Seagrass restoration groups need ripe seed by the tonne, and divers pick it by hand. They want a harvester that a small workboat tows over the meadow. It cuts off the seed-bearing tops, leaves the plants rooted, and leads the crop to a hose from the boat's pump. Two people set it up on deck, rinse it after each day and carry it on a trailer.

The maker builds to order, one customer at a time. It is a tube and plate fabricating shop. Its tube bender needs 80 mm of straight tube between bends, and its plastic printer takes pieces up to 250 mm long. There is no money for moulds.

The boat offers 24 V, and a hydraulic power pack with a stop valve. Any oil kept in the harvester itself must be biodegradable.

| Need | Target or limit |
|---|---|
| Volume | 10 a year |
| Works cost | under €15,000 |
| Swath | at least 750 mm |
| Cutting height above seabed | any setting from 100 to 250 mm |
| Force to set the height, by hand on deck | under 50 N; survives 150 N |
| Towing speed | 0.5 m/s |
| Depth | 10 m, sea water |
| Tow load | 1 kN, shared by two 10 mm shackles |
| Size in any setting | 2.2 × 1.75 × 1.2 m |
| Mass in air | under 80 kg |
| Stones kept from the knife | 20 mm and larger |
| Power pack | 100 bar, 12 l/min, relief at 140 bar, size 10 flat-face couplers |
| Crop hose | 75 mm cam coupling |
| Record with time | depth, temperature, turbidity |

# The design

## What the meadow and the boat ask

The tow load is 500 N a shackle. On deck the height gear lifts nearly the whole machine: at 70 kg less the skis, about 300 N a side. I allow 500 N of cutting force on each blade, to be proved in a meadow. At 10 m the sea presses with 1 bar on every seal.

## Setting the height

| Option | At the brief's limits | Verdict |
|---|---|---|
| Move only the cutter | A 150 mm range opens a gap of that size between cutter and floor net | Crop is lost |
| Four pinned legs | Someone holds about 150 N at each corner while pinning; settings come in steps | Slow, not continuous |
| Lift the whole cage on two skis, one screw jack a side | Cutter, net and funnel stay together | Chosen |

Each ski hangs on a closed tube loop with a 196 mm arm, which swings in clamps on the bottom rail. The loop goes from 13° above level to 55° below. With the ski's lean counted, the blade stands 81 to 281 mm above the floor.

The jack works hardest at full height, where the ski stands on its edge and the floor carries only 0.32 of the thrust: 300 / 0.32 = 940 N. I size it for 1 kN. A Tr20×4 screw needs about 2.1 N·m at a friction of 0.15, and its collar 1.7 N·m. On a 186 mm crank that is 20 N, or about 23 N with the gears' loss. Near full height the skis also scrub 1.44 mm sideways over the deck for each millimetre of lift. At a friction of 0.5 that can bring the thrust to 940 × (1 + 0.5 × 1.44) = 1.6 kN and the hand force to 37 N. Pivots and tube guide, at 0.15, add about a quarter: 47 N. At the brief's 250 mm the thrust is 300 × 2.2 + 150 × 2.1 = 1.0 kN, or 28 N by hand with that quarter. Thread and collar friction hold over three times the torque with which the load turns them, even at 0.1, so there is no brake.

## Cutting soft shoots on the move

| Option | Consequence | Verdict |
|---|---|---|
| One blade moving 16 mm | Covers 16 of the 29.5 mm tooth pitch; shakes the sled with 0.85 kg × 0.008 m × 157² = 170 N | Rejected |
| Two opposed blades, 16 mm each | 32 mm of relative stroke covers the pitch; the shaking forces oppose each other | Chosen |

The motor turns at 12 l/min / 8 cm³ = 1,500 rpm. At 0.5 m/s the sled advances 20 mm a turn, less than the 22 mm tooth depth.

Two blades at 500 N on an 8 mm throw need 8 N·m. The motor gives 11 N·m at 100 bar, and the pack's relief valve limits a jam to about 15 N·m. The weakest section, where a 5 mm pin crosses the 11.7 mm end of the eccentric shaft, then sees about 15,000 / 200 = 75 MPa, where 316 yields in shear near 120 MPa; fatigue at the hole has yet to be worked out.

An electric motor would draw 1.26 kW / 24 V = 52 A down the tow line and need its own pressure housing. The power pack is already aboard, which also serves the cost aim.

## Keeping motor and hoses out of the crop

A motor on the cutter case would put its 104 mm body and two hoses in the crop's path. I hang it under the ridge instead. Between the case and the motor's housing only a column, at most 50 mm thick, which shrouds the drive tube, and two 25 mm struts in 30 mm sockets cross the flow. The struts take the reaction: 15 N·m / 0.106 m = 141 N each.

## Keeping the sea out of the drive

The case holds biodegradable gear oil. A face seal rated for 6 bar closes the shaft. Each 16 mm push rod passes a seal and a scraper whose lips stand 22 mm apart, with grease between. That exceeds the 16 mm stroke, so no part of the rod travels from sea to seal.

Seven springs, 4.4 N/mm × 7 mm each, press the blades together with 215 N. Shims in 0.05 mm layers are peeled as the strips wear.

## A cage that this shop can bend

The hoops and rising rails are 50 × 3 mm tube and the other members 42 × 3 mm. Between the rear hoop's upper bends only about 47 mm would be straight, so hoop and rising rails are three pieces, butt welded.

A tow lug bends its top bar by 500 N × 170 × 134 / 304 = 37 N·m, or 8 MPa, and its own foot by 500 N × 35 mm, or 14 MPa. If one ski takes half the tow load, its loop sees at most 500 N × 196 mm = 98 N·m: 43 MPa even at a peg's holes, against about 65 MPa beside a weld. Pegs hold the loop lengthwise, and press on the printed clamp with 500 / (2 × 10 × 6) = 4 MPa.

## Materials and processes at ten a year

| Pieces | Material | Process, and what it asks |
|---|---|---|
| Cage, swing loops | 6063-T6 tube | Sawn or bent, welded, powder coated; closed tubes need flood holes |
| Lugs, skis, funnel, guard cover | 5052-H32 | Laser, folding or rolling; welds kept off threads |
| Swing clamps, saddles, guards, motor head | PETG | Filament printing; steel sleeves carry the preload in clamps and saddles |
| Jack shoulders and caps | PA12 | Nylon powder; the shoulders are 296 mm long, beyond the shop's printer |
| Jack tubes, feet, screws, drive shafts | 316 | Sawn, laser cut or turned |
| Nuts, bushes, links, spacers | Phosphor bronze | Turned; links laser cut and bored |
| Case, cover, spine, column | 6061-T6 | Milled, sawn or turned; all but the column anodised |
| Blades, wrist pins | 420 | Hardened and ground |
| Wear strips, logger plug | Acetal | Laser cut; turned |

Bought parts include the sea-water motor, mitre gears, bearings, seals, springs, netting, zips, zinc anodes, sensors and two torches.

## Hoses and records

Two oil hoses run from the motor under the ridge to bulkhead couplers in the rear panel. The boat's hoses reach these through the finned guide on top, which takes their pull. The crop hose rises from the funnel's elbow.

The logger sits behind the rear panel with its own cells. Each torch has its own cell too, so no electric cable leaves the sled.

## Building it and keeping it going

1. Weld and coat cage, loops and funnel; weld the skis and jack parts.
2. Build the cutter on the bench, fill it with oil, and bolt it into the mouth. Put on the guards and their cover.
3. Clamp on loops and skis, then hang the jacks.
4. Fit funnel, hoses, logger and torches; tie on the net last.

The blades come off with their spine as one cassette. Two zips in the top net give access. The oil is uncoupled before anyone reaches in.

On deck and trailer a yellow cover of folded 2 mm sheet, held by four screws, shuts the guards' gaps. It stays on the boat during a tow. Each sled also comes with a clamp, made to the lever of the customer's stop valve, and a padlock with one key; neither is in the model yet. The valve is locked shut before the sled leaves the water and opened only when it is back in, and whoever works on the sled keeps the key.

## Check against the brief

| Target | Verdict |
|---|---|
| 10 a year | Met: no piece needs a mould |
| Works cost | Not costed; the boat's own pack, hand jacks and printed blocks serve it; parts and hours to be priced |
| Swath | Met: 860 mm blades |
| Cutting height | Met: 81 to 281 mm, continuous |
| Hand force | Met by calculation up to 250 mm: about 28 N. Above that up to 47 N on guessed friction, so the jack must stop at 250 mm; 150 N at the stops to be worked out in the gear teeth, then tested |
| Towing speed | Advance per turn fits the teeth; clean cutting to be tested |
| Depth | To be tested at 1 bar, with the rods running |
| Tow load | Met by calculation in lugs, hoop, loops and pegs; welds and printed blocks to be tested |
| Size | Met: 1.97 × 1.56 × 1.07 m at the widest and highest settings |
| Mass | About 70 kg by the volumes of the pieces, 1.2 kg of it the guard cover; to be weighed |
| Stones | Met: the gaps between the fins are 17 mm, and the blades stay inside the last fin. They reach 860 / 2 + 8 = 438 mm from the middle, and its outer face stands at 441.5 mm; blades of 876 mm would run 4.5 mm past it |
| Power pack, crop hose | Met: size 10 couplers and a 75 mm cam coupling |
| Biodegradable oil | Met in the case; motor and hoses keep the pack's oil, so the buyer must be asked what it is |
| Records | Sensors fitted, but no clock or memory in the model yet; to be tested |

Weak spots, which stay open:

- The gaps that admit shoots also admit a finger, and uncoupling the oil is not enough to rest safety on. The cover shuts them in front, above and below. Behind the bar and at its ends, 19 mm stays open between the guards and the retaining strip; there, and while the cover is off, safety rests on the locked stop valve. The cover still needs ends and a back.
- At the lowest setting the swing clamps clear a hard floor by about 7 mm, and will drag where the skis sink. A longer upper stop collar must end the travel at 100 mm, which leaves 26 mm.
- The skis lean 8° and 4° at the ends of travel, and then run on an edge. The soles must be curved across.
- The 420 blades rust unless they are rinsed and oiled daily. Whether the crew will oil them is a question for the buyer; if not, the steel must change.

design.py (build123d, millimetres) builds the pieces and their assembly, and ends with product, the parts list, where each made piece names the folder of its shop programs. Its other words: bodies: what moves as one, the first standing still; joins: how the copies of a body hold; joints: a tree, each at 0 in the pose drawn; stops: copies that meet at the end of a range; loops: pins that close a linkage; couples: gears, screws, belts and cables; cables: drawn only; order: each copy with the way it comes from, and how far; show: about six seconds of the product at work; yearly: how many are made in a year; spec: the ratings, loads, sizes and flows of such a product; drives: what moves each axis; tolerances: datums, sizes and fits that matter, by piece. Part 1 of 4:

FILE: design.py
"""Towed seagrass seed harvester: a netted tube cage on two skis, with a hydraulic sickle bar in its mouth.

X runs across, Y rearward, Z up. The port side is +X."""
from collections import defaultdict, namedtuple
from functools import cache
from math import acos, atan2, cos, degrees, floor, hypot, radians, sin, sqrt, tan

from build123d import *


X, Y, Z, ORIGIN = Vector(1, 0, 0), Vector(0, 1, 0), Vector(0, 0, 1), Vector(0, 0, 0)
ON_FLOOR = (Align.CENTER, Align.CENTER, Align.MIN)
PITCH = {3: 0.5, 4: 0.7, 5: 0.8, 6: 1, 8: 1.25, 10: 1.5}
CLEAR = {4: 4.5, 6: 6.6, 8: 9}
WASHER_T, WASHER_SEAT, NUT_SEAT, SOCKET_SEAT = 1.6, 13.5, 19, 16
INSERT_D, INSERT_L = 8, 12  # the seat of an M6 heat-set insert; its knurl, 8.8 over the crests, is melted into the wall
SLEEVES = {6: (9, 1), 8: (13, 2)}  # diameter and wall of the steel sleeves that take a bolt's preload off a print

# A drilled hole: where it starts, its way, its size and full depth; tap and ream are the finished sizes.
Bore = namedtuple("Bore", "at along d depth tap tap_depth ream", defaults=(0, 0, 0))


def tapped(at, along, m, depth, through=False):
    return Bore(Vector(at), along, round(m - PITCH[m], 1), depth + (0 if through else 3 * PITCH[m]), m, depth)


def crosswise(centre, along, across, d, ream=False):
    """A hole right through something that is so much across."""
    return Bore(Vector(centre) - along * (across / 2), along, d - 0.2 * ream, across, ream=d * ream)


def slant(angle):
    """The direction in the XZ plane that rises from +X by the angle."""
    return Vector(cos(radians(angle)), 0, sin(radians(angle)))


# ---- Cage
HOOP_D, TUBE_D, TUBE_WALL = 50, 42, 3
BASE_X, BASE_Z, KNEE_Z, TOP_Z = 478, 240, 612, 816
MOUTH_Y, SEAM_Y, RAMP_Y, LEG_Y = -610, -110, 142, -195
SIDE_LEAN, MOUTH_LEAN, RAMP_RISE, REAR_LEAN = 15, 15, 29, 8
FRONT_RADII, REAR_RADII = (160, 135), (125, 115, 115)
BUTT_Z = 708  # the rear hoop's bends lie too close for the bender's clamp, so it is welded between them
RAIL_X, RAIL_Z = 304, 790.5
CROSS_Y, FLOOR_Y = -40, 85  # cross tubes
DRAIN_D, DRAIN_IN, RAIL_DRAINS, BOW_DRAIN, SKI_DRAIN, EAR = 8, 70, (-235, 75), 95, 600, 10  # flood holes
FRONT_Y = MOUTH_Y - (TOP_Z - BASE_Z) * tan(radians(MOUTH_LEAN))
KNEE_Y = RAMP_Y + (KNEE_Z - BASE_Z) / tan(radians(RAMP_RISE))
REAR_Y = KNEE_Y - (TOP_Z - KNEE_Z) * tan(radians(REAR_LEAN))
LUG_X, LUG_W, LUG_T, LUG_RISE, LUG_R, LUG_HOLE = 170, 120, 8, 35, 19, 14  # the hole takes a 10 mm shackle
TAB_W, TAB_L, TAB_T, TAB_HOLE = 36, 42, 8, 26  # funnel tabs

# ---- Skis
SKI_X, SKI_W, SKI_H, SKI_SOLE, SKI_WALL = 686, 100, 50, 4, 3
SKI_RUN, SKI_TIP, SKI_RISE, SKI_R = 688, 335, 47, 130
PAD_W, PAD_L, PAD_T, PAD_HOLES = 80, 100, 10, (60, 70)  # tapped pads in the channel
ANODE_Y, ANODE_Z, ANODE = 380, -7, (84, 30, 18)

# ---- Swing loops, and the blocks that they turn in
SWING_ARM, SWING_DROP, SWING_RUN, ROLL_Z = 196, 35, 267, 78
SWING_STOPS = (-17, 59)  # drops at which the loop's pegs meet the clamps: 4 degrees past the jack's travel, 11 short of the dead centre
RUNNING_BORE = TUBE_D + 1
CLAMP_Y, CLAMP_L, CLAMP_WALLS, CLAMP_BLEND, CLAMP_BOLT_Y = 180, 136, (4, 13), 20, 42  # the wall swells from the ends to the middle
CLAMP_SEATS = (30, 15)  # bolt seats above the split: on the rail, in the waist
SADDLE_Y, SADDLE_L, SADDLE_W, SADDLE_CROWN, SADDLE_SEAT = 200, 130, 92, (26, 33), 6
SCALLOP_R, SCALLOP_H, SCALLOP_DEEP = 88, 17, 5
PEG_D, PEG_L, PEG_GROOVE, ROLL = 10, 55, 12, 45  # pegs in fan-shaped grooves locate the loop along its tubes
BLOCK_L, BLOCK_X, BLOCK_TOP, BLOCK_SLOPE = 110, (-42, 40), 56, ((40, 12), (10, 56))
WELD_ROOM, TONGUE_FLOOR = (50, 16), 16  # round the loop's butt weld, and under the foot's tongue
FOOT_RISE, FOOT_PIN_D = 40, 12
FOOT_LOCK = Vector(-28, 0, 42)  # a second bolt makes foot and ski one, so that the jack holds the sole flat
LOCK_PLAY = 0.3  # its washers bear on the sleeve, clear of the print
ROLL_AT = Vector(SKI_X, LEG_Y, ROLL_Z)
SWING_AT = ROLL_AT - slant(-SWING_DROP) * SWING_ARM
CLAMP_SPAN = hypot(SWING_AT.X - BASE_X, SWING_AT.Z - BASE_Z)
CLAMP_SLOPE = degrees(atan2(SWING_AT.Z - BASE_Z, SWING_AT.X - BASE_X))

# ---- Jacks: the origin lies where the crank crosses the screw, Z up along the tubes, X outward
JACK_X, JACK_Z, JACK_LEAN = 464, 645, 27
JACK = Pos(JACK_X, LEG_Y, JACK_Z) * Rot(0, -JACK_LEAN, 0)
EYE_AT = (JACK.inverse() * Pos(RAIL_X, LEG_Y, RAIL_Z)).position
FOOT_AT = (JACK.inverse() * Pos(ROLL_AT + Z * FOOT_RISE)).position
OUTER_D, INNER_D, JACK_WALL, OUTER_TOP, FOOT_Z = 52, 44, 2, 30, -470
STROKE_IN, STROKE_OUT = 115, 22  # 149 down and 51 up at the blade; the ski leans 8 and 4 degrees at the ends
GUIDE_LIP, GUIDE_L, GUIDE_SEAT_D, CHAMBER_L = 3, 18, 48.8, 52  # both ends of the outer tube are bored, and the guide's seat ends clear of the swivel plate's weld
RAW_PLAY = (0.6, 1)  # of housing and nut in the drawn bore, EN ISO 1127 D4/T4, which is 48 +-0.56
OUTER_END = FOOT_Z + STROKE_IN + GUIDE_LIP + JACK_WALL
SCREW_D, LEAD, JOURNAL_D, JACK_PIN = 20, 4, 14, 5  # Tr20x4 to ISO 2904
GEAR_MODULE, GEAR_TEETH, GEAR_FACE, GEAR_BACK, GEAR_END, GEAR_HUB, GEAR_PIN = 3, 11, 7, 21, 39, 22, 34
HOUSING_TOP, HOUSING_T, HOUSING_DRAIN = -GEAR_END - 0.2, 14, (19, 5)  # the drains' distance from the axis, and their size
COLLAR_D, COLLAR_L = 32, 16  # the upper collar's face and the thread hold three times what the load turns them with
HOUSING_Z = HOUSING_TOP - HOUSING_T / 2
SCREW_SHOULDER, SCREW_TOP = HOUSING_TOP - HOUSING_T - COLLAR_L, -13
NUT_TOP, NUT_LIP, NUT_L, NUT_SCREW, NUT_SEAT_D = SCREW_SHOULDER - STROKE_IN, 6, 36, 20, 40.8
NUT_SCREW_SEAT, NUT_SCREW_BORE, NUT_SCREW_HOLE = 18, 8.6, 9  # two M5 screws seat in the nut at this radius, and their heads stand through the tube's wall
LOW_STOP = NUT_TOP - NUT_L - STROKE_OUT
SCREW_END, COLLARS = LOW_STOP - COLLAR_L - 2, (SCREW_SHOULDER + COLLAR_L / 2, LOW_STOP - COLLAR_L / 2)
GREASE_Z, RINSE_Z, RINSE_D = -176, (0, -24), 6  # holes for greasing the screw, and for rinsing and greasing the gears
CRANK_D, CRANK_OFF, CRANK_THROW, CRANK_R, CRANK_TAIL = JOURNAL_D, 57, 186, 18, -38
CRANK_BUSH = ((17.8, 21.4), (26, OUTER_D / 2), (20, 30), (20, 38))  # diameter, and where it begins
GEAR_BUSH = ((29.8, GEAR_BACK + 0.1), (36, OUTER_D / 2), (36, 30))
GRIP_D, GRIP_L = 26, 78
GRIP_PIN, GRIP_WASHER = CRANK_OFF + CRANK_R + 4, (15, 24, 2.5)
GRIP_X = GRIP_PIN + JACK_PIN / 2 + GRIP_WASHER[2] + 0.2
CRANK_END = GRIP_X + GRIP_L + 0.2
SWIVEL_Z, SWIVEL_L, SWIVEL_W, SWIVEL_OFF, SWIVEL_T, SWIVEL_BOSS, SWIVEL_HOLES, SWIVEL_HOLE = -262, 124, 104, 57, 3, 62, (76, 80), 10
FOOT_W, FOOT_L, FOOT_T, FOOT_SHIFT, CHEEK_T, CHEEK_Y, CHEEK_W, CHEEK_R, CHEEK_KNEE = 100, 136, 5, -8, 4, 59, 70, 15, 76
SCALE_STEP = 10
# Shoulder sections, from the sleeve up one arm of the fork: x, z, lean, depth, y from, y to, corner radius
SHOULDER = ((0, -73, 0, 64, -32, 32, 30), (0, -20, 0, 73, -36, 37, 28), (-2, 35, 6, 76, -34, 47, 24), (-11, 90, 20, 72, -8, 66, 20),
            (-38, 146, 31, 68, 18, 96, 16), (EYE_AT.X, EYE_AT.Z, 32, 78, 30, 120, 12))
JACK_SWING = 7  # how far a jack swings toward the side strut
SHOULDER_BOLTS, SHOULDER_SEAT, SLEEVE_SEAT, EYE_SCREW, EYE_SEAT = ((-20, 48), (14, 56)), 28, 30, 30, 12
SHOULDER_WALL, EYE_SOLID = 5, 24  # the arms are hollow from the tube's top to the inserts

# ---- Cutter: the origin lies on the drive shaft, in the plane between the blades
CUTTER_Y, BLADE_Z = -450, 230
THROW, LINK_L, LINK_T, LINK_MID, LINK_ENDS, WRIST_D = 8, 52, 5, 4.5, (52, 17), 8
WRIST_L, WRIST_PLAY, WRIST_CLIP, FORK_W = 22, 0.03, (7, 14, 0.9, 5.8), 7.6  # DIN 6799 size 7: groove, outside, thickness, mouth
BLADE_L, BLADE_T, FILM, TONGUE_W, TONGUE_END, TONGUE_R = 860, 2.5, 0.04, 38, 9, 10  # at full stroke the blades stay inside the last fins
TOOTH_PITCH, TOOTH_TIP, TOOTH_ROOT, TIP_W, GULLET_W, BEVEL = 29.5, -95, -73, 6, 6, 45
BAR_BACK, SPINE_L, SPINE_H, STRIP_W, WEAR_T, KEEPER_T, SPACER_D = -43, 892, 20, 26, 2, 3, 12
STRIP_HOLE, WEAR_SLIDE = SPACER_D + 0.4, 5  # the strips' holes
HOLD_DOWN = dict(wire=2, outer=24, free=19, fitted=12)  # 4.4 N/mm: seven springs press the blades together with 215 N
STOP_D, STOP_GAP, FLANGE_D, FLANGE_T, SHIM_T = 19, 0.03, 26, 2, 1  # with the three films of water, the spacers' shoulders leave 0.15 of lift
WEAR_Z = BLADE_T + 1.5 * FILM
SPINE_Z, SPINE_Y, SPINE_W = WEAR_Z + WEAR_T, (TOOTH_ROOT + BAR_BACK) / 2, BAR_BACK - TOOTH_ROOT
SPINE_MID, KEEPER_Z = SPINE_Z + SPINE_H / 2, -SPINE_Z - KEEPER_T
SPRING_Z = KEEPER_Z - HOLD_DOWN["fitted"]
SPACER_END = SPRING_Z - FLANGE_T
BLADE_BOLTS, CASE_BOLTS, HANGER_BOLTS = [125 * k for k in range(-3, 4)], (-90, -62, 62, 90), (415, 435)
HANGER_T, HANGER_X, HANGER_Z = 10, 403, (-22, 20)
FIN_PITCH, FIN_T, FINS, GUARD_NOSE, GUARD_Z, GUARD_SCREW, GUARD_SEAT = 25, 8, 9, -115, (-40, 60), 62.5, 36
GUARD_L = FINS * FIN_PITCH
GUARDS = [GUARD_L * (k - 1.5) for k in range(4)]
GUARD_COVER = 870, 2  # its length, which passes between the hoop's legs, and its sheet
COVER_HOLD = Vector(FIN_PITCH / 2, BAR_BACK - 8.5, GUARD_Z[1] - 0.5)  # the insert for its screw, from the middle of each guard
CASE_L, CASE_W, CASE_TOP, JOINT_Z, COVER_T, CASE_CORNER = 214, -2 * BAR_BACK, 39, -20, 14, 6
COVER_L = CASE_L - 2  # it stays clear of the glands
POCKET, POCKET_TOP = (35, 14, 56), 13.5  # middle radius, end radius, end centres
CASE_RING, RING_OFF, RING_GROOVE = (110, 2), 3.8, (2.6, 1.5)  # the cover's O-ring, how far it lies from the pocket, and its groove
COVER_SCREWS = [(s * x, t * y) for s in (-1, 1) for t in (-1, 1) for x, y in ((40, 34), (88, 22))]
COVER_DOWELS, DOWEL_D, DOWEL_L, DOWEL_SLIP, DOWEL_SLOT = ((-66, 30), (66, 30)), 5, 16, 5.05, 7
# Oil goes in at the relief valve's hole until it runs out at the level screw's, and is drained below
VALVE_AT, VALVE_THREAD, LEVEL_AT, PLUG_AT, PLUG_SINK, BONDED_SEAL = (26, 21), 10, (55, 0), (-40, 0), 4, (8.7, 14, 1)
SHAFT_D, BEARING, BEARING_Z, SHAFT_TOP, DRIVE_PIN = 12, (12, 28, 8), (14, -29), 66, 57
FACE_SEAT, FACE_HEAD, FACE_RISE, FACE_WASHER = (26, 8), (24, 13), 1, (13, 24, 2.5)  # a pump's face seal of type 301, size 12: diameters and fitted lengths
BEARING_SEAT, BEARING_JOURNAL, SEAL_LAND = BEARING[1] + 0.02, BEARING[0] + 0.01, SHAFT_D - 0.04  # 6001: tight on the shaft, a slip fit in the case
BIG_END, WEB_D, WEB_T, SHANK_D = (30, 42, 7), 33, 1, 13.8  # a 6806 on each eccentric, which passes over the shank
ECCENTRIC_D, BIG_EYE = BIG_END[0] + 0.005, BIG_END[1] - 0.015  # the two fits take 0.006 to 0.021 of its C4 clearance, which is 0.023 to 0.041
ROD_D, ROD_BUSH, ROD_SEAL, FORK = 16, (16, 20, 25), (16, 24, 7), (-9, 10)  # the fork's end and floor, from the wrist pin
ROD_STEP, KNIFE_AT, KNIFE_PITCH = 84, 107, 22  # from the wrist pin: the end of the seal's land, and the middle of the blade's tongue
ROD_CHROME, ROD_PLAY = 0.03, 0.04  # the plate on the land, and what it leaves in the bush
TENON_W, TENON_PLAY, SLOT_END, SLOT_RELIEF = 6, 0.03, -11, 7  # a tenon across the rod's flat drives the blade by a ground slot in its tongue
GLAND_FLANGE, GLAND_NOSE, GLAND_BORE, GLAND_SPIGOT, GLAND_SCREWS, SEAL_PLAY = (48, 12), (30, 17), 19, 3, (33, 21), 0.2  # diameters, and where they end
SCRAPER, SCRAPER_Z, SCRAPER_MOUTH, SCRAPER_L, NIPPLE_Z = (24, 5), 10, 22.5, 8, 5.5  # a half-open groove, whose low rim a PTFE-lipped scraper snaps past unfolded
LEAD_IN = 0.5
SPOT_H, BEARING_FLOAT, PLUG_HEAD, COVER_HEAD = 8, 0.3, 15, 11
STRUT_HOLE, STRUT_HEAD = 8.4, 14.25  # an ISO 273 fine hole carries the bonded seal's lip, and the counterbore centres its ring
SEAT_Z = CASE_TOP - SPOT_H
FACE_Z = SEAT_Z + FACE_RISE
FACE_FLOOR, FACE_TOP = FACE_Z - FACE_SEAT[1], FACE_Z + FACE_HEAD[1]
STRUT_X, STRUT_D, SOCKET_D, SOCKET_TOP, SOCKET_FLOOR, STRUT_SEAT = 53, 25, 30, 91, 8, 23
COLUMN_D, COLUMN_WALL, COLUMN_TOP, NECK, NECK_BORE, NECK_SPIGOT = 42, 4, 229, ((36, 284), (22, 375)), 18, 20
NECK_SEAT, WAVE = 34.6, dict(bore=34, outer=41, t=0.4, waves=3, free=4.5, fitted=3)
COLUMN_HOLES = (120, 175)
SLEEVE_D, SLEEVE_Z, SLEEVE_BORE = 50, (335, 439), 36
QUILL_D, QUILL_Z, COUPLING_D, COUPLING_Z, COUPLING_PIN, QUILL_END = 16, (FACE_TOP + FACE_WASHER[2], 412), 28, (386, 440), 398, 15.8
PLATE_Z, PLATE_T, PLATE_FLOAT = 437, 10, 1.5  # the float in the head takes up the welded cage's height
# The face of the OMM size: spigot 31.5, three M6 on a 45 circle, shaft 16 with a 5 mm key, ports G3/8
MOTOR_D, MOTOR_L, MOTOR_SPIGOT, MOTOR_PCD, MOTOR_SHAFT, KEY, PORTS = 60, 104, (31.5, 5), 45, 33, (5, 16), (50, 90)
MOTOR_Z = PLATE_Z + PLATE_T
MOTOR_SCREWS = [(MOTOR_PCD / 2 * cos(radians(a)), MOTOR_PCD / 2 * sin(radians(a))) for a in (90, 210, 330)]
RIDGE_Z = TOP_Z - BLADE_Z
# Head sections: z, middle radius, end radius, end centres
HEAD = ((420, 35, 18, STRUT_X), (480, 36, 18, STRUT_X), (540, 36, 22, 36), (RIDGE_Z - 0.5, 35, 28, 14))
HEAD_BOLTS, HEAD_SEAT = [(s * 44, 482) for s in (-1, 1)], 14
STRAP_W, STRAP_R, STRAP_SCREW, STRAP_SEAT, HEAD_STRAP = 76, 29, 29, 12, (56, 28)  # length, screw pitch

# ---- Funnel: the origin lies on the rear top bar, Y up along the hoop, Z rearward
REAR = Pos(0, REAR_Y, TOP_Z) * Rot(REAR_LEAN, 0, 0) * Location(Plane(ORIGIN, x_dir=-X, z_dir=Y))
PANEL_T, PANEL_Z, PANEL_LOW, PANEL_GAP = 3, TAB_T / 2, -215, 28
FUNNEL_W, FUNNEL_H, FUNNEL_Y, FUNNEL_DEEP, THROAT_W, FUNNEL_R, OUTLET_D = 560, 105, -128, 150, 116, 6, 74
ELBOW_D, ELBOW_R = 80, 60  # it turns the crop hose up, toward the boat
TOP_TAB_X, SIDE_TAB_Y, COUPLER_X, COUPLER_Y = 150, -109, 75, -50
PORT_D, PORT_PITCH = 16.7, 1.337  # G3/8
FUNNEL_SLOPE = degrees(atan2(FUNNEL_DEEP, (FUNNEL_W - THROAT_W) / 2))

# ---- Fittings on top
FIN_Y, FIN_L, FIN_D, FIN_WALL, FIN_Z, FIN_STRAP = 590, 158, 104, 4, 74, (120, 90)  # the bore passes both oil hoses with their couplers
FIN_OUTLINE, FIN_BLADE = ((18, 123), (134, 206), (218, 206), (215, 176), (158, 123)), 10
KEY_SEAT = STRAP_R - 1
LAMP_Y, LAMP_REACH, LAMP_SLOPE, LAMP_D = -650, 119, 65, 48
MOUNT_W, MOUNT_WALL, MOUNT_NECK, MOUNT_SLIT, MOUNT_BOLTS = 36, 6, 9, 0.5, (-34, 34, 82)
HOSE_D, HOSE_X, HOSE_DROP, GUIDES_Y, GUIDE_W, GUIDE_T, GUIDE_SEAT, GUIDE_MOUTH = 17, 16, 37, (-170, 130, 430), 60, 20, 41, 15.5

# ---- Logger: the origin lies in the mouth of its case
LOGGER_D, LOGGER_BORE, LOGGER_L, LOGGER_END = 56, 46, 152, 10
MOUTH_D, MOUTH_L = 48, 12  # the O-ring passes the screw holes untouched
PLUG_L, PLUG_LIP, ORING, ORING_Z, PLUG_SCREW_Z, SENSOR_X, SENSOR_THREAD = 24, 6, (41, 3), 17.5, 7, 11, 20
BAY_Z, BAY_WALL, CHASSIS_H, CHASSIS_T, CHASSIS_FOOT, CHASSIS_SCREW, RIB_H = (-44, 14), 3, 112, 3, 3.6, 15, 5
BOARD, BOARD_Z, BOARD_HOLES, BOARD_HOLE, BOARD_CORNER = (36, 90, 1.6), 62, (29, 83), 3.2, 2
PACK, PACK_TIE, LEAK_PROBE, LOGGER_HOLD = (32, 11, 48), (4.8, 1.2), (8, 6, 4), 95
SOCKETS = {"depth": (6.5, -34), "turbidity": (-6.5, -34), "leak": (-11, -25), "battery": (0, 38)}
CORE_D, CORE_PITCH = 1, 1.25
CRADLE_W, CRADLE_L, CRADLE_H, CRADLE_BOLTS = 88, 60, 35, (72, 36)

# ---- Net
MESH, TWINE, NET_T, NET_GAP, HEM = 22, 2, 1, 27, 5
TIE_W, TIE_T, TIE_REACH, TIE_EYE, TIE_TAIL = 7, 1.3, 37, 2.5, 20
ZIP_Y, ZIP_L, ZIP_W, ZIP_OFF = 140, 600, 26, 150
# Battens clamp the floor net's leading hem to spine and case, and the ramp net's last hem to the rear panel
BATTEN_W, BATTEN_T, NET_BATTEN, CASE_BATTEN = 20, 5, (250, 3, 100), (196, 2, 125)  # length, holes, and their pitch
BATTEN_Z, SPINE_BATTEN, PANEL_BATTEN, BATTEN_Y = SPINE_Z + SPINE_H - 6, 262.5, 165, -203
# Ties, by their distance along each hoop from its seam
TIES = {"Side net": ((136, 402, 586, 835, 1028), (18, 247, 483, 724, 1013, 1165)), "Top net": ((1132, 1288), (1280, 1425)),
        "Floor net": ((145, 358), (9, 228)), "Ramp net": ((), (300, 492, 733, 900))}


# ======================================================================================== shared features
def rod(at, along, d, length, mode=Mode.ADD):
    add(Solid.make_cylinder(d / 2, length, Plane(Vector(at), z_dir=along)), mode=mode)


def hole(at, along, d, depth):
    rod(at, along, d, depth, Mode.SUBTRACT)


def lead_in(at, along, d):
    """A chamfer at the mouth of a bore."""
    add(Solid.make_cone(d / 2 + LEAD_IN, d / 2 - LEAD_IN, 2 * LEAD_IN, Plane(Vector(at), z_dir=along)), mode=Mode.SUBTRACT)


def drill(bores):
    for b in bores:
        hole(b.at, b.along, b.ream or b.d, b.depth)
        if b.tap:
            hole(b.at, b.along, b.tap, b.tap_depth)


def slab(x, y, z, mode=Mode.ADD):
    """A box between two values on each axis."""
    add(Solid.make_box(*(abs(b - a) for a, b in (x, y, z)), Plane((min(x), min(y), min(z)))), mode=mode)


def about(size, middle=0):
    return middle - size / 2, middle + size / 2


def corners(width, length):
    return [(x, y) for x in about(width) for y in about(length)]


def outline(points, radii=None, plane=Plane.XY):
    """A polygon with a radius, or none, at each corner."""
    with BuildSketch() as sketch:
        Polygon(*points, align=None)
        for point, radius in zip(points, radii or ()):
            if radius:
                fillet(sketch.vertices().sort_by_distance((*point, 0))[0], radius)
    return plane * sketch.sketch.face() if sketch.sketch.face().normal_at().Z > 0 else plane * -sketch.sketch.face()


def lozenge(middle, end, span):
    """A circle between two smaller ones, joined by tangents."""
    a = acos((middle - end) / span)
    near, far = Vector(middle * cos(a), middle * sin(a)), Vector(span + end * cos(a), end * sin(a))
    with BuildSketch() as sketch:
        with BuildLine():
            for s in (1, -1):
                ThreePointArc((s * far.X, -s * far.Y), (s * (span + end), 0), far * s)
                Line(far * s, near * s)
                ThreePointArc(near * s, (0, s * middle), (-s * near.X, s * near.Y))
                Line((-s * near.X, s * near.Y), (-s * far.X, s * far.Y))
        make_face()
    return sketch.sketch.face()


def turned(outer, inner=None):
    """The half section of a turned piece, from its outer and inner steps (diameter, z), both with z rising."""
    inner = inner or ((0, outer[0][1]), (0, outer[-1][1]))
    return outline([(d / 2, z) for d, z in (*outer, *inner[::-1])], plane=Plane.XZ)


def lathe_piece(outer, inner=None, bores=()):
    with BuildPart() as piece:
        revolve(turned(outer, inner), Axis.Z)
        drill(bores)
    return piece.part


def plain(d, z0, z1, lead=0.5):
    """One diameter, with a lead-in at both ends: negative in a bore."""
    return (d - 2 * lead, z0), (d, z0 + abs(lead)), (d, z1 - abs(lead)), (d - 2 * lead, z1)


Stick = namedtuple("Stick", "d wall z0 z1 bores", defaults=((),))  # sawn tube or rod along Z


def sawn(stick):
    with BuildPart() as piece:
        with BuildSketch(Plane.XY.offset(stick.z0)):
            Circle(stick.d / 2)
            if stick.wall:
                Circle(stick.d / 2 - stick.wall, mode=Mode.SUBTRACT)
        extrude(amount=stick.z1 - stick.z0)
        drill(stick.bores)
    return piece.part


Bent = namedtuple("Bent", "d wall corners radii bores")  # tube or rod, bent at each corner


def centre_line(bent):
    with BuildLine() as line:
        last = bent.corners[0]
        for a, b, c, radius in zip(bent.corners, bent.corners[1:], bent.corners[2:], bent.radii):
            into, out = (b - a).normalized(), (c - b).normalized()
            reach = radius * tan(radians(into.get_angle(out)) / 2)
            if (b - into * reach - last).length > 0.01:
                Line(last, b - into * reach)
            last = b + out * reach
            TangentArc(b - into * reach, last, tangent=into)
        Line(last, bent.corners[-1])
    return line.wire()


def bent_piece(bent):
    with BuildPart() as piece:
        with BuildSketch(Plane(bent.corners[0], z_dir=bent.corners[1] - bent.corners[0])):
            Circle(bent.d / 2)
            if bent.wall:
                Circle(bent.d / 2 - bent.wall, mode=Mode.SUBTRACT)
        sweep(path=centre_line(bent))
        drill(bent.bores)
    return piece.part


def plate(face, thickness, round_holes=(), bores=()):
    """A flat piece with cut holes (x, y, diameter), and drilled ones."""
    with BuildPart() as piece:
        extrude(face, thickness, dir=Z)
        for x, y, d in round_holes:
            hole((x, y, 0), Z, d, thickness)
        drill(bores)
    return piece.part


def sleeve(m, length):
    return Stick(*SLEEVES[m], 0, length)


def bolt_way(seat, out, m=6, wide=WASHER_SEAT, reach=90, sleeved=False):
    """A clearance hole under a seat, and room for the head and washer above it."""
    hole(seat, -out, SLEEVES[m][0] + 0.2 if sleeved else CLEAR[m], reach)
    hole(seat, out, wide, reach)


def fan(at, angle, reach):
    """The groove in which a peg swings so far to each side of -Z, about a tube that runs along Y."""
    side = slant(angle) * (PEG_D / 2)
    tip = side + slant(angle - 90) * sqrt(reach ** 2 - (PEG_D / 2) ** 2)
    with BuildLine() as rim:
        Polyline(flipped(tip), flipped(side), side, tip)
        ThreePointArc(tip, Z * -reach, flipped(tip))
    return Solid.extrude(at * Pos(0, -PEG_GROOVE / 2, 0) * Face(rim.wire()), Plane(at).y_dir * PEG_GROOVE)


def insert_way(at, along):
    hole(at, along, INSERT_D, INSERT_L + 2)
    hole(at, along, CLEAR[6], INSERT_L + 8)


# ======================================================================================== cage
def on_side(y, z):
    return Vector(BASE_X - (z - BASE_Z) * tan(radians(SIDE_LEAN)), y, z)


def flipped(point):
    return Vector(-point.X, point.Y, point.Z)


HOOP_AT = Vector(0, SEAM_Y, BASE_Z)
FRONT_SIDE = [on_side(SEAM_Y, BASE_Z), on_side(MOUTH_Y, BASE_Z), on_side(FRONT_Y, TOP_Z)]
REAR_SIDE = [on_side(SEAM_Y, BASE_Z), on_side(RAMP_Y, BASE_Z), on_side(KNEE_Y, KNEE_Z), on_side(REAR_Y, TOP_Z)]


BUTT = on_side(KNEE_Y - (BUTT_Z - KNEE_Z) * tan(radians(REAR_LEAN)), BUTT_Z)


def rail_holes(hand, clamp_y, drain_y):
    """The hole for a swing clamp's sleeve, and a flood hole, in a bottom rail."""
    return [crosswise(hand(Vector(BASE_X, clamp_y - SEAM_Y, 0)), hand(slant(CLAMP_SLOPE + 90)), HOOP_D, SLEEVES[8][0] + 0.2),
            Bore(hand(Vector(BASE_X, drain_y - SEAM_Y, -HOOP_D / 2)), Z, DRAIN_D, 2 * TUBE_WALL)]


def hoop(side, radii, bores=()):
    vent = Bore(Vector(TOP_TAB_X / 2, side[-1].Y, TOP_Z + HOOP_D / 2) - HOOP_AT, -Z, DRAIN_D, 2 * TUBE_WALL)
    return Bent(HOOP_D, TUBE_WALL, [p - HOOP_AT for p in (*side, *map(flipped, side[::-1]))], (*radii, *radii[::-1]), [*bores, vent])


def rising_rail(hand):
    return Bent(HOOP_D, TUBE_WALL, [hand(p) - HOOP_AT for p in (*REAR_SIDE[:-1], BUTT)], REAR_RADII[:-1], rail_holes(hand, LEG_Y + CLAMP_Y, RAIL_DRAINS[1]))


FRONT_HOOP = hoop(FRONT_SIDE, FRONT_RADII, [bore for hand in (Vector, flipped) for bore in rail_holes(hand, LEG_Y - CLAMP_Y, RAIL_DRAINS[0])])
REAR_HOOP = hoop([BUTT, REAR_SIDE[-1]], REAR_RADII[-1:])


def make_rising_rail_a():
    return bent_piece(rising_rail(Vector))


def make_rising_rail_b():
    return bent_piece(rising_rail(flipped))


def make_front_hoop():
    return bent_piece(FRONT_HOOP)


def make_rear_hoop():
    return bent_piece(REAR_HOOP)


def coped(length, start_d, end_d, more=()):
    """A tube between the axes of two others, which run along X; it is notched to each, and floods through two holes."""
    notches = [crosswise((0, 0, z), X, TUBE_D + 8, d) for z, d in ((0, start_d), (length, end_d))]
    drains = [Bore(Vector(0, -TUBE_D / 2, z), Y, DRAIN_D, 2 * TUBE_WALL) for z in (DRAIN_IN, length - DRAIN_IN)]
    return Stick(TUBE_D, TUBE_WALL, EAR, length - EAR, (*notches, *drains, *more))


BASE_AT, RAIL_AT, RIDGE_AT = Vector(BASE_X, 0, BASE_Z), Vector(RAIL_X, 0, RAIL_Z), Vector(0, 0, TOP_Z)
STRUT_LEAN = (RAIL_AT - BASE_AT).get_angle(Z)
GUIDE_PILOTS = [Bore(Vector(0, -TUBE_D / 2, y - FRONT_Y), Y, 3.9, 2 * TUBE_WALL) for y in (*GUIDES_Y, FIN_Y + FIN_L / 2)]
RIDGE = coped(REAR_Y - FRONT_Y, HOOP_D, HOOP_D, GUIDE_PILOTS)
SIDE_STRUT = coped((RAIL_AT - BASE_AT).length, HOOP_D, TUBE_D)
CROSS_TUBE = coped((RIDGE_AT - RAIL_AT).length, TUBE_D, TUBE_D)
FLOOR_TUBE = coped(2 * BASE_X, HOOP_D, HOOP_D)
RAIL_ROLL = (90 - SIDE_LEAN) / 2  # each top rail meets the hoops in the middle of their corner bends
RAIL_FRAME = Location(Plane(RAIL_AT, x_dir=slant(180 - RAIL_ROLL), z_dir=Y))


def rail_notch(side, radius, back, hand):
    into, out = (side[-1] - side[-2]).normalized(), -X
    middle = side[-1] + (out - into).normalized() * (radius / cos(radians(into.get_angle(out)) / 2) - radius)
    frame = Plane(RAIL_FRAME)
    centre, along = frame.to_local_coords(middle), frame.to_local_coords(RAIL_AT + (into + out).normalized())
    return crosswise((0, hand * centre.Y, centre.Z + back), Vector(along.X, 0, along.Z).normalized(), TUBE_D + 18, HOOP_D)


def top_rail(hand):
    notches = rail_notch(FRONT_SIDE, FRONT_RADII[-1], 0.9, hand), rail_notch(REAR_SIDE, REAR_RADII[-1], -1, hand)
    front, rear = (round((n.at + n.along * (n.depth / 2)).Z) for n in notches)
    return Stick(TUBE_D, TUBE_WALL, front + EAR, rear - EAR, (*notches, *(crosswise(Z * z, Y, TUBE_D, DRAIN_D) for z in (front + DRAIN_IN, rear - DRAIN_IN))))


def make_ridge():
    return sawn(RIDGE)


def make_top_rail_a():
    return sawn(top_rail(1))


def make_top_rail_b():
    return sawn(top_rail(-1))


def make_side_strut():
    return sawn(SIDE_STRUT)


def make_cross_tube():
    return sawn(CROSS_TUBE)


def make_floor_tube():
    return sawn(FLOOR_TUBE)


def ear(left, right, centre, radius):
    """A plate from a base, left to right, out to a round end."""
    with BuildSketch() as sketch:
        with BuildLine():
            touch = []
            for foot, hand in ((left[-1], 1), (right[-1], -1)):
                toward = Vector(foot) - Vector(centre)
                touch.append(Vector(centre) + toward.normalized().rotate(Axis.Z, -hand * degrees(acos(radius / toward.length))) * radius)
            Polyline(touch[0], *left[::-1], *right, touch[1])
            TangentArc(touch[1], touch[0], tangent=touch[1] - Vector(right[-1]))
        make_face()
    return sketch.sketch.face()


def make_tow_lug():
    return plate(ear([(-LUG_W / 2, 0)], [(LUG_W / 2, 0)], (0, LUG_RISE), LUG_R), LUG_T, [(0, LUG_RISE, LUG_HOLE)])


def make_funnel_tab():
    return plate(outline([(-TAB_W / 2, 0), (TAB_W / 2, 0), (TAB_W / 2, TAB_L), (-TAB_W / 2, TAB_L)], (0, 0, 10, 10)), TAB_T, [(0, TAB_HOLE, CLEAR[6])])


HANGER_BORES = [Bore(Vector(x - BASE_X, BLADE_Z + SPINE_MID - BASE_Z, HANGER_T), -Z, CLEAR[6], HANGER_T) for x in HANGER_BOLTS]


def make_cutter_hanger():
    """Its origin lies on the bottom rail's axis."""
    with BuildPart() as piece:
        inner, (low, high) = HANGER_X - BASE_X, HANGER_Z
        extrude(outline([(inner, low), (0, low), (0, high), (inner, high)], (5, 0, 0, 5)), HANGER_T)
        hole(ORIGIN, Z, HOOP_D, HANGER_T)
        drill(HANGER_BORES)
    return piece.part


# ======================================================================================== skis
SOLE_W, SKI_STRAIGHT = SKI_W - 2 * SKI_WALL, SKI_TIP - SKI_W / 2
SKI_END = Pos(0, SKI_RUN, 0) * Rot(SKI_RISE, 0, 0) * Pos(0, SKI_STRAIGHT, 0)  # the centre of a nose, on the sole


def ski_profile(depth, tip):
    """The ski from the side: its sole, and a second line that lies depth above it."""
    c, s, back = cos(radians(SKI_RISE)), sin(radians(SKI_RISE)), depth * tan(radians(SKI_RISE / 2))
    half = [(SKI_RUN, 0), (SKI_RUN + tip * c, tip * s), (SKI_RUN + tip * c - depth * s, tip * s + depth * c), (SKI_RUN - back, depth)]
    radii = (SKI_R, 0, 0, SKI_R - depth)
    return outline([*half, *((-y, z) for y, z in half[::-1])], (*radii, *radii[::-1]))


def make_ski_sole():
    with BuildPart() as piece:
        extrude(Plane.YZ * ski_profile(SKI_SOLE, SKI_STRAIGHT), SOLE_W / 2, both=True)
        with Locations(SKI_END, Rot(0, 0, 180) * SKI_END):
            Cylinder(SOLE_W / 2, SKI_SOLE, align=ON_FLOOR)
        for y in about(2 * SKI_DRAIN):
            hole(Y * y, Z, DRAIN_D, SKI_SOLE)
    return piece.part


def make_ski_wall():
    return plate(ski_profile(SKI_H, SKI_STRAIGHT), SKI_WALL)


def make_ski_nose():
    with BuildPart() as piece:
        with BuildSketch():
            Circle(SKI_W / 2)
            Circle(SOLE_W / 2, mode=Mode.SUBTRACT)
            Rectangle(2 * SKI_W, SKI_W, align=(Align.CENTER, Align.MAX), mode=Mode.SUBTRACT)
        extrude(amount=SKI_H)
    return piece.part


def panel(width, length, radius):
    return outline([(-width / 2, -length / 2), (width / 2, -length / 2), (width / 2, length / 2), (-width / 2, length / 2)], [radius] * 4)


PAD_BORES = [tapped((x, y, PAD_T), -Z, 6, PAD_T, through=True) for x, y in corners(*PAD_HOLES)]


def make_ski_pad():
    """It is TIG welded across its two ends only, so that the beads keep clear of its threads."""
    return plate(panel(PAD_W, PAD_L, 6), PAD_T, bores=PAD_BORES)


# ======================================================================================== swing loops
STOP_PEG, ROLL_PEG = slant(CLAMP_SLOPE + 90 + sum(SWING_STOPS) / 2), slant(SWING_DROP - 90)  # the pegs' ways in the loop


def swing_bow(hand):
    """One end of a swing loop; the origin lies on its hinge, X toward the ski."""
    end = hand * (SWING_RUN + SWING_ARM / 2)
    bores = [crosswise((0, hand * CLAMP_Y, 0), STOP_PEG, TUBE_D, PEG_D, ream=True), crosswise((SWING_ARM, hand * SADDLE_Y, 0), ROLL_PEG, TUBE_D, PEG_D, ream=True),
             *(Bore(Vector(x, hand * BOW_DRAIN, 0) + out * (TUBE_D / 2), -out, DRAIN_D, 2 * TUBE_WALL) for x, out in ((0, -ROLL_PEG), (SWING_ARM, ROLL_PEG)))]
    return Bent(TUBE_D, TUBE_WALL, [ORIGIN, Y * end, Vector(SWING_ARM, end, 0), X * SWING_ARM], [SWING_ARM / 2] * 2, bores)


def make_swing_bow_a():
    return bent_piece(swing_bow(1))


def make_swing_bow_b():
    return bent_piece(swing_bow(-1))


CLAMP_WAIST_X = (CLAMP_SPAN + (HOOP_D - TUBE_D) / 2) / 2
CLAMP_BOLTS = [Vector(0, 0, CLAMP_SEATS[0]), *(Vector(CLAMP_WAIST_X, y, CLAMP_SEATS[1]) for y in about(2 * CLAMP_BOLT_Y))]


def half_eight(wall):
    """A section of the swing clamp: a wall round each tube, and a blend between them."""
    a, b, hinge = HOOP_D / 2 + wall, TUBE_D / 2 + wall, Vector(CLAMP_SPAN, 0)
    x = ((a + CLAMP_BLEND) ** 2 - (b + CLAMP_BLEND) ** 2 + CLAMP_SPAN ** 2) / (2 * CLAMP_SPAN)
    blend = Vector(x, sqrt((a + CLAMP_BLEND) ** 2 - x ** 2))
    left, right = blend.normalized() * a, hinge + (blend - hinge).normalized() * b
    with BuildSketch() as section:
        with BuildLine():
            ThreePointArc((-a, 0), (0, a), left)
            ThreePointArc(left, blend - Y * CLAMP_BLEND, right)
            ThreePointArc(right, hinge + Y * b, hinge + X * b)
            Line(hinge + X * b, (-a, 0))
        make_face()
    return section.sketch.face()


def make_swing_clamp():
    """Half of the figure of eight in which the swing loop turns. A sleeve through the bottom rail dowels it there."""
    with BuildPart() as piece:
        loft([Plane.XZ.offset(y) * half_eight(wall) for y, wall in zip((-CLAMP_L / 2, 0, CLAMP_L / 2), (*CLAMP_WALLS, CLAMP_WALLS[0]))])
        hole((0, -CLAMP_L, 0), Y, HOOP_D, 2 * CLAMP_L)
        hole((CLAMP_SPAN, -CLAMP_L, 0), Y, RUNNING_BORE, 2 * CLAMP_L)
        add(fan(Pos(CLAMP_SPAN, 0, 0) * Rot(0, 180, 0), (SWING_STOPS[1] - SWING_STOPS[0]) / 2, PEG_L / 2 + 1.2), mode=Mode.SUBTRACT)
        for seat in CLAMP_BOLTS:
            bolt_way(seat, Z, 8, NUT_SEAT, sleeved=True)
    return piece.part


RAIL_SLEEVE, WAIST_SLEEVE = (sleeve(8, 2 * seat) for seat in CLAMP_SEATS)


def make_long_sleeve():
    return sawn(RAIL_SLEEVE)


def make_short_sleeve():
    return sawn(WAIST_SLEEVE)


SADDLE_FLOOR, SADDLE_RIM = SKI_SOLE + PAD_T - ROLL_Z, SKI_H - ROLL_Z
SADDLE_SLEEVE = sleeve(6, SADDLE_SEAT - SADDLE_FLOOR)


def make_saddle_sleeve():
    return sawn(SADDLE_SLEEVE)


@cache
def saddle():
    """The domed block that holds a ski to its swing loop; the origin lies on the tube's axis."""
    with BuildPart() as piece:
        for y, crown in zip((-SADDLE_L / 2, 0, SADDLE_L / 2), (*SADDLE_CROWN, SADDLE_CROWN[0])):
            with BuildSketch(Plane.XZ.offset(y)):
                with Locations((0, SADDLE_RIM)):
                    Ellipse(crown - SADDLE_RIM, SADDLE_W / 2, rotation=-90)
        loft()
        split(bisect_by=Plane.XY.offset(SADDLE_RIM + 2))
        slab(about(SADDLE_W), about(SADDLE_L), (SADDLE_FLOOR, SADDLE_RIM + 2))
        hole((0, -SADDLE_L, 0), Y, RUNNING_BORE, 2 * SADDLE_L)
        for x, y in corners(*PAD_HOLES):
            bolt_way((x, y, SADDLE_SEAT), Z, sleeved=True)
            slab((x, 2 * x), about(WASHER_SEAT, y), (SADDLE_SEAT, SADDLE_W), Mode.SUBTRACT)
        for s in (-1, 1):
            side = Plane((s * (SADDLE_W / 2 - SCALLOP_DEEP), 0, SADDLE_RIM + SCALLOP_H - SCALLOP_R), z_dir=X * s)
            add(Solid.make_cone(SCALLOP_R - SCALLOP_DEEP, SCALLOP_R + SCALLOP_DEEP, 2 * SCALLOP_DEEP, side), mode=Mode.SUBTRACT)
    return piece.part


def make_saddle_cap():
    with BuildPart() as piece:
        add(saddle())
        split(bisect_by=Plane.XY)
    return piece.part


def make_saddle_base():
    with BuildPart() as piece:
        add(saddle())
        split(bisect_by=Plane.XY, keep=Keep.BOTTOM)
        add(fan(Location(), ROLL, PEG_L - TUBE_D / 2 + 2), mode=Mode.SUBTRACT)
    return piece.part


BLOCK_BORES = [crosswise(Z * FOOT_RISE, Y, BLOCK_L, FOOT_PIN_D + 0.2), crosswise(FOOT_LOCK, Y, BLOCK_L, SLEEVES[8][0] + 0.2)]


def make_foot_block():
    """It stands in the ski's channel astride the loop's lower tube, which it doesn't touch, and carries the jack's foot."""
    with BuildPart() as piece:
        inner, outer = BLOCK_X
        side = outline([(inner, SADDLE_FLOOR), (outer, SADDLE_FLOOR), *BLOCK_SLOPE, (inner, BLOCK_TOP)], (0, 0, 6, 12, 8), Plane.XZ)
        extrude(side, BLOCK_L / 2, both=True)
        for d, length in ((TUBE_D + 2, BLOCK_L), WELD_ROOM):
            hole((0, -length / 2, 0), Y, d, length)
            slab(about(d), about(length), (SADDLE_FLOOR, 0), Mode.SUBTRACT)
        slab(about(2 * BLOCK_L), about(CHEEK_T + 3), (TONGUE_FLOOR, BLOCK_TOP), Mode.SUBTRACT)
        drill(BLOCK_BORES)
        for s in (-1, 1):
            hole(FOOT_LOCK + Y * (s * (RAIL_SLEEVE.z1 / 2 - LOCK_PLAY)), Y * s, NUT_SEAT, BLOCK_L)
        for x, y in corners(*PAD_HOLES):
            bolt_way((x, y, SADDLE_SEAT), Z, sleeved=True)
    return piece.part


FOOT_CLIP = CLIP_GROOVE, _, CLIP_T, _ = 9, 18.5, 1.1, 7.6  # DIN 6799 size 9: groove, outside, thickness, mouth
CLIP_Y = CHEEK_Y + CHEEK_T / 2 + 0.6
FOOT_PIN = (plain(FOOT_PIN_D, *about(2 * CLIP_Y + 10), lead=1),)


def make_foot_pin():
    with BuildPart() as piece:
        revolve(turned(*FOOT_PIN), Axis.Z)
        for s in (-1, 1):
            hole(Z * (s * CLIP_Y), Z * s, 2 * FOOT_PIN_D, CLIP_T + 0.1)
            rod(Z * (s * CLIP_Y), Z * s, CLIP_GROOVE, CLIP_T + 0.1)
    return piece.part


# ======================================================================================== jacks
OUTER_BORE, INNER_BORE, INNER_TOP = OUTER_D - 2 * JACK_WALL, INNER_D - 2 * JACK_WALL, NUT_TOP - NUT_LIP
OUTER_TUBE = Stick(OUTER_D, JACK_WALL, OUTER_END, OUTER_TOP,
                   (*(Bore(X * (s * OUTER_D / 2), X * -s, bush[0][0] + 0.2, OUTER_D / 4) for s, bush in ((-1, CRANK_BUSH), (1, GEAR_BUSH))),
                    crosswise(Z * HOUSING_Z, Y, OUTER_D, CLEAR[6]), *(crosswise(Z * z, Y, OUTER_D, RINSE_D) for z in RINSE_Z),
                    Bore(Vector(OUTER_D / 2, 0, GREASE_Z), -X, RINSE_D, 2 * JACK_WALL)))
OUTER_SEATS = ((OUTER_END, OUTER_END + GUIDE_L + 1), (OUTER_TOP - CHAMBER_L, OUTER_TOP))
INNER_TUBE = Stick(INNER_D, JACK_WALL, FOOT_Z, INNER_TOP, (crosswise(Z * (NUT_TOP - NUT_SCREW), Y, INNER_D, NUT_SCREW_HOLE),))
INNER_SEAT = (NUT_TOP - NUT_L - 1, INNER_TOP)
SCALE = [FOOT_Z + SCALE_STEP * k for k in range(2, (STROKE_IN + STROKE_OUT) // SCALE_STEP + 1)]
TICK_W, TICK_DEEP = 1, 0.4
SWIVEL_RING = Stick(SWIVEL_BOSS, 3, 0, SWIVEL_OFF - SWIVEL_T - OUTER_D / 2)


def make_outer_tube():
    with BuildPart() as piece:
        add(sawn(OUTER_TUBE))
        for low, high in OUTER_SEATS:
            hole(Z * low, Z, GUIDE_SEAT_D, high - low)
    return piece.part


def make_inner_tube():
    """The ticks on its outer side show the leg's setting."""
    with BuildPart() as piece:
        add(sawn(INNER_TUBE))
        hole(Z * INNER_SEAT[0], Z, NUT_SEAT_D, NUT_L)
        for z in SCALE:
            slab((INNER_D / 2 - TICK_DEEP, INNER_D), about(INNER_D), about(TICK_W, z), Mode.SUBTRACT)
    return piece.part


def make_swivel_ring():
    return sawn(SWIVEL_RING)


SWIVEL_LEG = SWIVEL_OFF - 8


def make_swivel_plate():
    """A channel whose flanges are notched to the jack's tube; the origin lies on the back of its web."""
    with BuildPart() as piece:
        y, t = SWIVEL_L / 2, SWIVEL_T
        half = [(y, 0), (y, SWIVEL_LEG), (y - t, SWIVEL_LEG), (y - t, t)]
        extrude(outline([*half, *((-a, b) for a, b in half[::-1])], (2 * t, 0, 0, t, t, 0, 0, 2 * t), Plane.YZ), SWIVEL_W / 2, both=True)
        hole((0, -SWIVEL_L, SWIVEL_OFF), Y, OUTER_D + 0.2, 2 * SWIVEL_L)
        for x, y in (*corners(*SWIVEL_HOLES), (0, 0)):
            hole((x, y, 0), Z, SWIVEL_HOLE, t)
    return piece.part


def make_foot_plate():
    return plate(Pos(FOOT_SHIFT, 0) * panel(FOOT_W, FOOT_L, 8), FOOT_T, [(0, INNER_D / 4, DRAIN_D)])


LOCK_AT = (JACK.inverse() * Pos(ROLL_AT + FOOT_LOCK)).position
CHEEK_AT, TONGUE_AT = (Vector(at.X, at.Z - FOOT_Z + FOOT_T) for at in (FOOT_AT, LOCK_AT))
CHEEK_BORES = [Bore(CHEEK_AT + Z * CHEEK_T, -Z, FOOT_PIN_D + 0.2, CHEEK_T)]
TONGUE_BORES = [*CHEEK_BORES, Bore(TONGUE_AT + Z * CHEEK_T, -Z, SLEEVES[8][0] + 0.2, CHEEK_T)]


def cheek_outline():
    with BuildSketch() as cheek:
        add(ear([(CHEEK_W / 2, 0), (CHEEK_W / 2, -CHEEK_KNEE)], [(-CHEEK_W / 2, 0)], CHEEK_AT, CHEEK_R))
        fillet(cheek.vertices().sort_by_distance((CHEEK_W / 2, -CHEEK_KNEE, 0))[0], 40)
    return cheek.sketch.face()


def make_foot_cheek():
    return plate(cheek_outline(), CHEEK_T, bores=CHEEK_BORES)


def make_foot_tongue():
    """The middle cheek, which reaches further in, to the second bolt."""
    chin = CHEEK_AT + Z.cross(TONGUE_AT - CHEEK_AT).normalized() * CHEEK_R
    with BuildSketch() as tongue:
        add(cheek_outline())
        add(ear([(0, 0), tuple(CHEEK_AT)[:2], tuple(chin)[:2]], [(-CHEEK_W / 2, 0)], TONGUE_AT, CHEEK_R))
    return plate(tongue.sketch.face(), CHEEK_T, bores=TONGUE_BORES)


def stepped(steps, bore):
    """A bush, from its diameters and where each begins."""
    return [p for (d, a), (_, b) in zip(steps, steps[1:]) for p in ((d, a), (d, b))], plain(bore + 0.2, steps[0][1], steps[-1][1], -0.3)


GUIDE_KNURL = (4, GUIDE_L - 4)
TUBE_GUIDE = (((OUTER_D, -GUIDE_LIP), (OUTER_D, 0), (GUIDE_SEAT_D + 0.08, 0), (GUIDE_SEAT_D + 0.08, GUIDE_L - 1), (OUTER_BORE - 0.4, GUIDE_L)),
              plain(INNER_D + 0.5, -GUIDE_LIP, GUIDE_L, -0.3))

HOUSING_D, NUT_D, NUT_SPIGOT, JOURNAL = *(OUTER_BORE - play for play in RAW_PLAY), NUT_SEAT_D - 0.1, JOURNAL_D - 0.04
JACK_NUT = (((NUT_SPIGOT - 2, -NUT_L), (NUT_SPIGOT, 1 - NUT_L), (NUT_SPIGOT, -NUT_LIP), (NUT_D, -NUT_LIP), (NUT_D, -1), (NUT_D - 2, 0)),
            ((SCREW_D, -NUT_L), (SCREW_D, 0)), [tapped((0, s * NUT_SCREW_SEAT, -NUT_SCREW), Y * -s, 5, NUT_SCREW_SEAT - SCREW_D / 2 + 1, through=True) for s in (-1, 1)])
LEAD_SCREW = (((JOURNAL - 1, SCREW_END), (JOURNAL, SCREW_END + 0.5), (JOURNAL, LOW_STOP), (SCREW_D, LOW_STOP), (SCREW_D, SCREW_SHOULDER), (JOURNAL, SCREW_SHOULDER),
               (JOURNAL, SCREW_TOP - 0.5), (JOURNAL - 1, SCREW_TOP)), None, [crosswise(Z * z, Y, JOURNAL_D, JACK_PIN) for z in (-GEAR_PIN, *COLLARS)])
STOP_COLLAR = (plain(COLLAR_D, *about(COLLAR_L)), plain(JOURNAL_D, *about(COLLAR_L), lead=-0.3), [crosswise(ORIGIN, Y, COLLAR_D, JACK_PIN)])
THRUST_HOUSING = (plain(HOUSING_D, *about(HOUSING_T), lead=1), plain(JOURNAL_D, *about(HOUSING_T), lead=-0.5),
                  [*(tapped(Y * (s * HOUSING_D / 2), Y * -s, 6, 18, through=True) for s in (-1, 1)),
                   *(crosswise(X * x, Z, HOUSING_T, HOUSING_DRAIN[1]) for x in about(2 * HOUSING_DRAIN[0]))])
CRANK_BEARING, GEAR_BEARING = stepped(CRANK_BUSH, CRANK_D), stepped(GEAR_BUSH, GEAR_HUB)
GRIP = (((GRIP_D - 6, 0), (GRIP_D - 3, 4), (GRIP_D, 30), (GRIP_D, GRIP_L - 2), (GRIP_D - 4, GRIP_L)), ((CRANK_D + 0.5, 0), (CRANK_D + 0.5, GRIP_L)))
CRANK_PINS = ((X * GEAR_PIN, Y), (X * (JACK_PIN / 2 + 0.2 - CRANK_BUSH[0][1]), Z), (Vector(GRIP_PIN, 0, -CRANK_THROW), Y))  # gear, inner bush, grip
CRANK = Bent(CRANK_D, 0, [X * CRANK_TAIL, X * CRANK_OFF, Vector(CRANK_OFF, 0, -CRANK_THROW), Vector(CRANK_END, 0, -CRANK_THROW)], [CRANK_R] * 2,
             [*(crosswise(at, -way, CRANK_D, JACK_PIN) for at, way in CRANK_PINS), tapped((CRANK_END, 0, -CRANK_THROW), -X, 6, 13)])


def make_tube_guide():
    return lathe_piece(*TUBE_GUIDE)


def make_jack_nut():
    """Its lip carries the load. The heads of two screws, sunk in it and tight on their seats, peg it to the inner tube against turning and pull."""
    with BuildPart() as piece:
        add(lathe_piece(*JACK_NUT))
        for bore in JACK_NUT[2]:
            hole(bore.at, -bore.along, NUT_SCREW_BORE, NUT_SPIGOT / 2)
    return piece.part


def make_lead_screw():
    return lathe_piece(*LEAD_SCREW)


def make_stop_collar():
    return lathe_piece(*STOP_COLLAR)


def make_thrust_housing():
    return lathe_piece(*THRUST_HOUSING)


def make_crank_bush():
    return lathe_piece(*CRANK_BEARING)


def make_gear_bush():
    return lathe_piece(*GEAR_BEARING)


def make_crank_grip():
    return lathe_piece(*GRIP)


def make_crank():
    return bent_piece(CRANK)


def shoulder_plane(row):
    return Plane((row[0], 0, row[1]), x_dir=slant(row[2]), z_dir=slant(row[2] + 90))


EYE_DEEP, EYE_FROM, EYE_TO, EYE_CORNER = SHOULDER[-1][3:]
EYE = Location(shoulder_plane(SHOULDER[-1]))
EYE_Y = (EYE_FROM + EYE_TO) / 2
# The powder leaves each arm, and the sea floods and drains it, at its top and its foot
SHOULDER_DRAINS = (((EYE * Pos(0, EYE_Y, -2 * EYE_SOLID)).position, -Plane(EYE).x_dir), (Vector(-14, 18, 68), -X))


def shoulder_loft(wall=0):
    return Solid.make_loft([(shoulder_plane(row) * Pos(0, (row[4] + row[5]) / 2) * RectangleRounded(row[3] - 2 * wall, row[5] - row[4] - 2 * wall, row[6] - wall)).wire()
                            for row in SHOULDER])


def strut_room(wall=0):
    """What the side strut sweeps between the arms of the fork."""
    plane = Plane(EYE_AT, x_dir=Y, z_dir=slant(STRUT_LEAN - JACK_LEAN + JACK_SWING - 90))
    return Solid.extrude((plane * Pos(0, -TUBE_D / 2) * SlotCenterToCenter(TUBE_D, TUBE_D + 4 + 2 * wall, rotation=90)).face(), plane.z_dir * EYE_AT.Z)


def shoulder_hollow(inner, strut):
    """The room inside an arm, less the floor over the tube and the bosses round the rail, the inserts and the bolts."""
    with BuildPart() as room:
        add(inner)
        split(bisect_by=Plane.XY.offset(OUTER_TOP + SHOULDER_WALL + 1))
        split(bisect_by=Plane(EYE).offset(-EYE_SOLID), keep=Keep.BOTTOM)
        hole(EYE_AT, Y, RUNNING_BORE + 2 * SHOULDER_WALL + 4, 2 * EYE_TO)
        add(strut, mode=Mode.SUBTRACT)
        for x, z in SHOULDER_BOLTS:
            hole((x, -EYE_TO, z), Y, SOCKET_SEAT + 2 * SHOULDER_WALL, 2 * EYE_TO)
    return room.part


@cache
def make_shoulder_a():
    """Half of the fork that hangs a jack from the top rail. It is longer than the filament printer's bed, so sintered nylon"""
    outer, strut, hollow = shoulder_loft(), strut_room(), shoulder_hollow(shoulder_loft(SHOULDER_WALL), strut_room(SHOULDER_WALL))
    with BuildPart() as piece:
        add(outer)
        add(hollow, mode=Mode.SUBTRACT)
        split(bisect_by=Plane.XZ, keep=Keep.BOTTOM)
        hole(Z * OUTER_TOP, -Z, OUTER_D + 0.3, -OUTER_END)
        hole(EYE_AT, Y, RUNNING_BORE, 2 * EYE_TO)
        add(strut, mode=Mode.SUBTRACT)
        for s, flange, nose in ((-1, CRANK_BUSH[1][0], CRANK_BUSH[2][0]), (1, GEAR_BUSH[1][0], GEAR_HUB + 0.7)):
            hole(ORIGIN, X * s, flange + 0.3, GEAR_BUSH[2][1] + 0.2)
            hole(ORIGIN, X * s, nose + 0.3, OUTER_D)
            insert_way((EYE * Pos(s * EYE_SCREW, EYE_Y, 0)).position, -Plane(EYE).z_dir)
        for x, z in SHOULDER_BOLTS:
            bolt_way((x, SHOULDER_SEAT, z), Y, wide=SOCKET_SEAT)
        bolt_way((0, SLEEVE_SEAT, HOUSING_Z), Y)
        for z in RINSE_Z:
            hole(Z * z, Y, RINSE_D, OUTER_D)
        for at, way in SHOULDER_DRAINS:
            hole(at, way, DRAIN_D, OUTER_D)
    return piece.part


def make_shoulder_b():
    with BuildPart() as piece:
        add(make_shoulder_a())
        mirror(about=Plane.XZ, mode=Mode.REPLACE)
    return piece.part


def make_shoulder_cap():
    with BuildPart() as piece:
        y, r = (EYE_TO - EYE_FROM) / 2, EYE_DEEP / 2
        revolve(outline([(RUNNING_BORE / 2, -y), (r, -y), (r, y), (RUNNING_BORE / 2, y)], (0, EYE_CORNER, EYE_CORNER, 0)), Axis(ORIGIN, -Y), 180)
        for x in about(2 * EYE_SCREW):
            bolt_way((x, 0, EYE_SEAT), Z)
    return piece.part


# ======================================================================================== cutter bar
def batten_holes(batten):
    _, count, pitch = batten
    return [pitch * (k - (count - 1) / 2) for k in range(count)]


SPINE_BORES = [*(tapped((x, 0, -SPINE_H / 2), Z, 6, SPINE_H, through=True) for x in BLADE_BOLTS),
               *(tapped((x + dx, 0, SPINE_H / 2), -Z, 6, SPINE_H, through=True) for x in GUARDS for dx in about(2 * GUARD_SCREW)),
               *(crosswise(X * x, Y, SPINE_W, CLEAR[6]) for x in (*CASE_BOLTS, *HANGER_BOLTS, *(-x for x in HANGER_BOLTS))),
               *(tapped((middle + x, SPINE_W / 2, BATTEN_Z - SPINE_MID), -Y, 6, 16) for middle in about(2 * SPINE_BATTEN) for x in batten_holes(NET_BATTEN))]


def make_spine():
    with BuildPart() as piece:
        Box(SPINE_L, SPINE_W, SPINE_H)
        drill(SPINE_BORES)
    return piece.part


def bar_strip(thickness):
    return plate(panel(BLADE_L - 2 * THROW, STRIP_W, 4), thickness, [(x, 0, STRIP_HOLE) for x in BLADE_BOLTS])


def make_wear_strip():
    """The middle spacer locates it; slots at the others let the acetal grow with heat and water."""
    with BuildPart() as piece:
        add(bar_strip(WEAR_T))
        with BuildSketch():
            with Locations(*((x, 0) for x in BLADE_BOLTS if x)):
                SlotCenterToCenter(WEAR_SLIDE, STRIP_HOLE)
        extrude(amount=WEAR_T, mode=Mode.SUBTRACT)
    return piece.part


def make_retaining_strip():
    """The springs under it press the blades together, and the spacers' shoulders stop it when the cut wedges them apart."""
    return bar_strip(KEEPER_T)
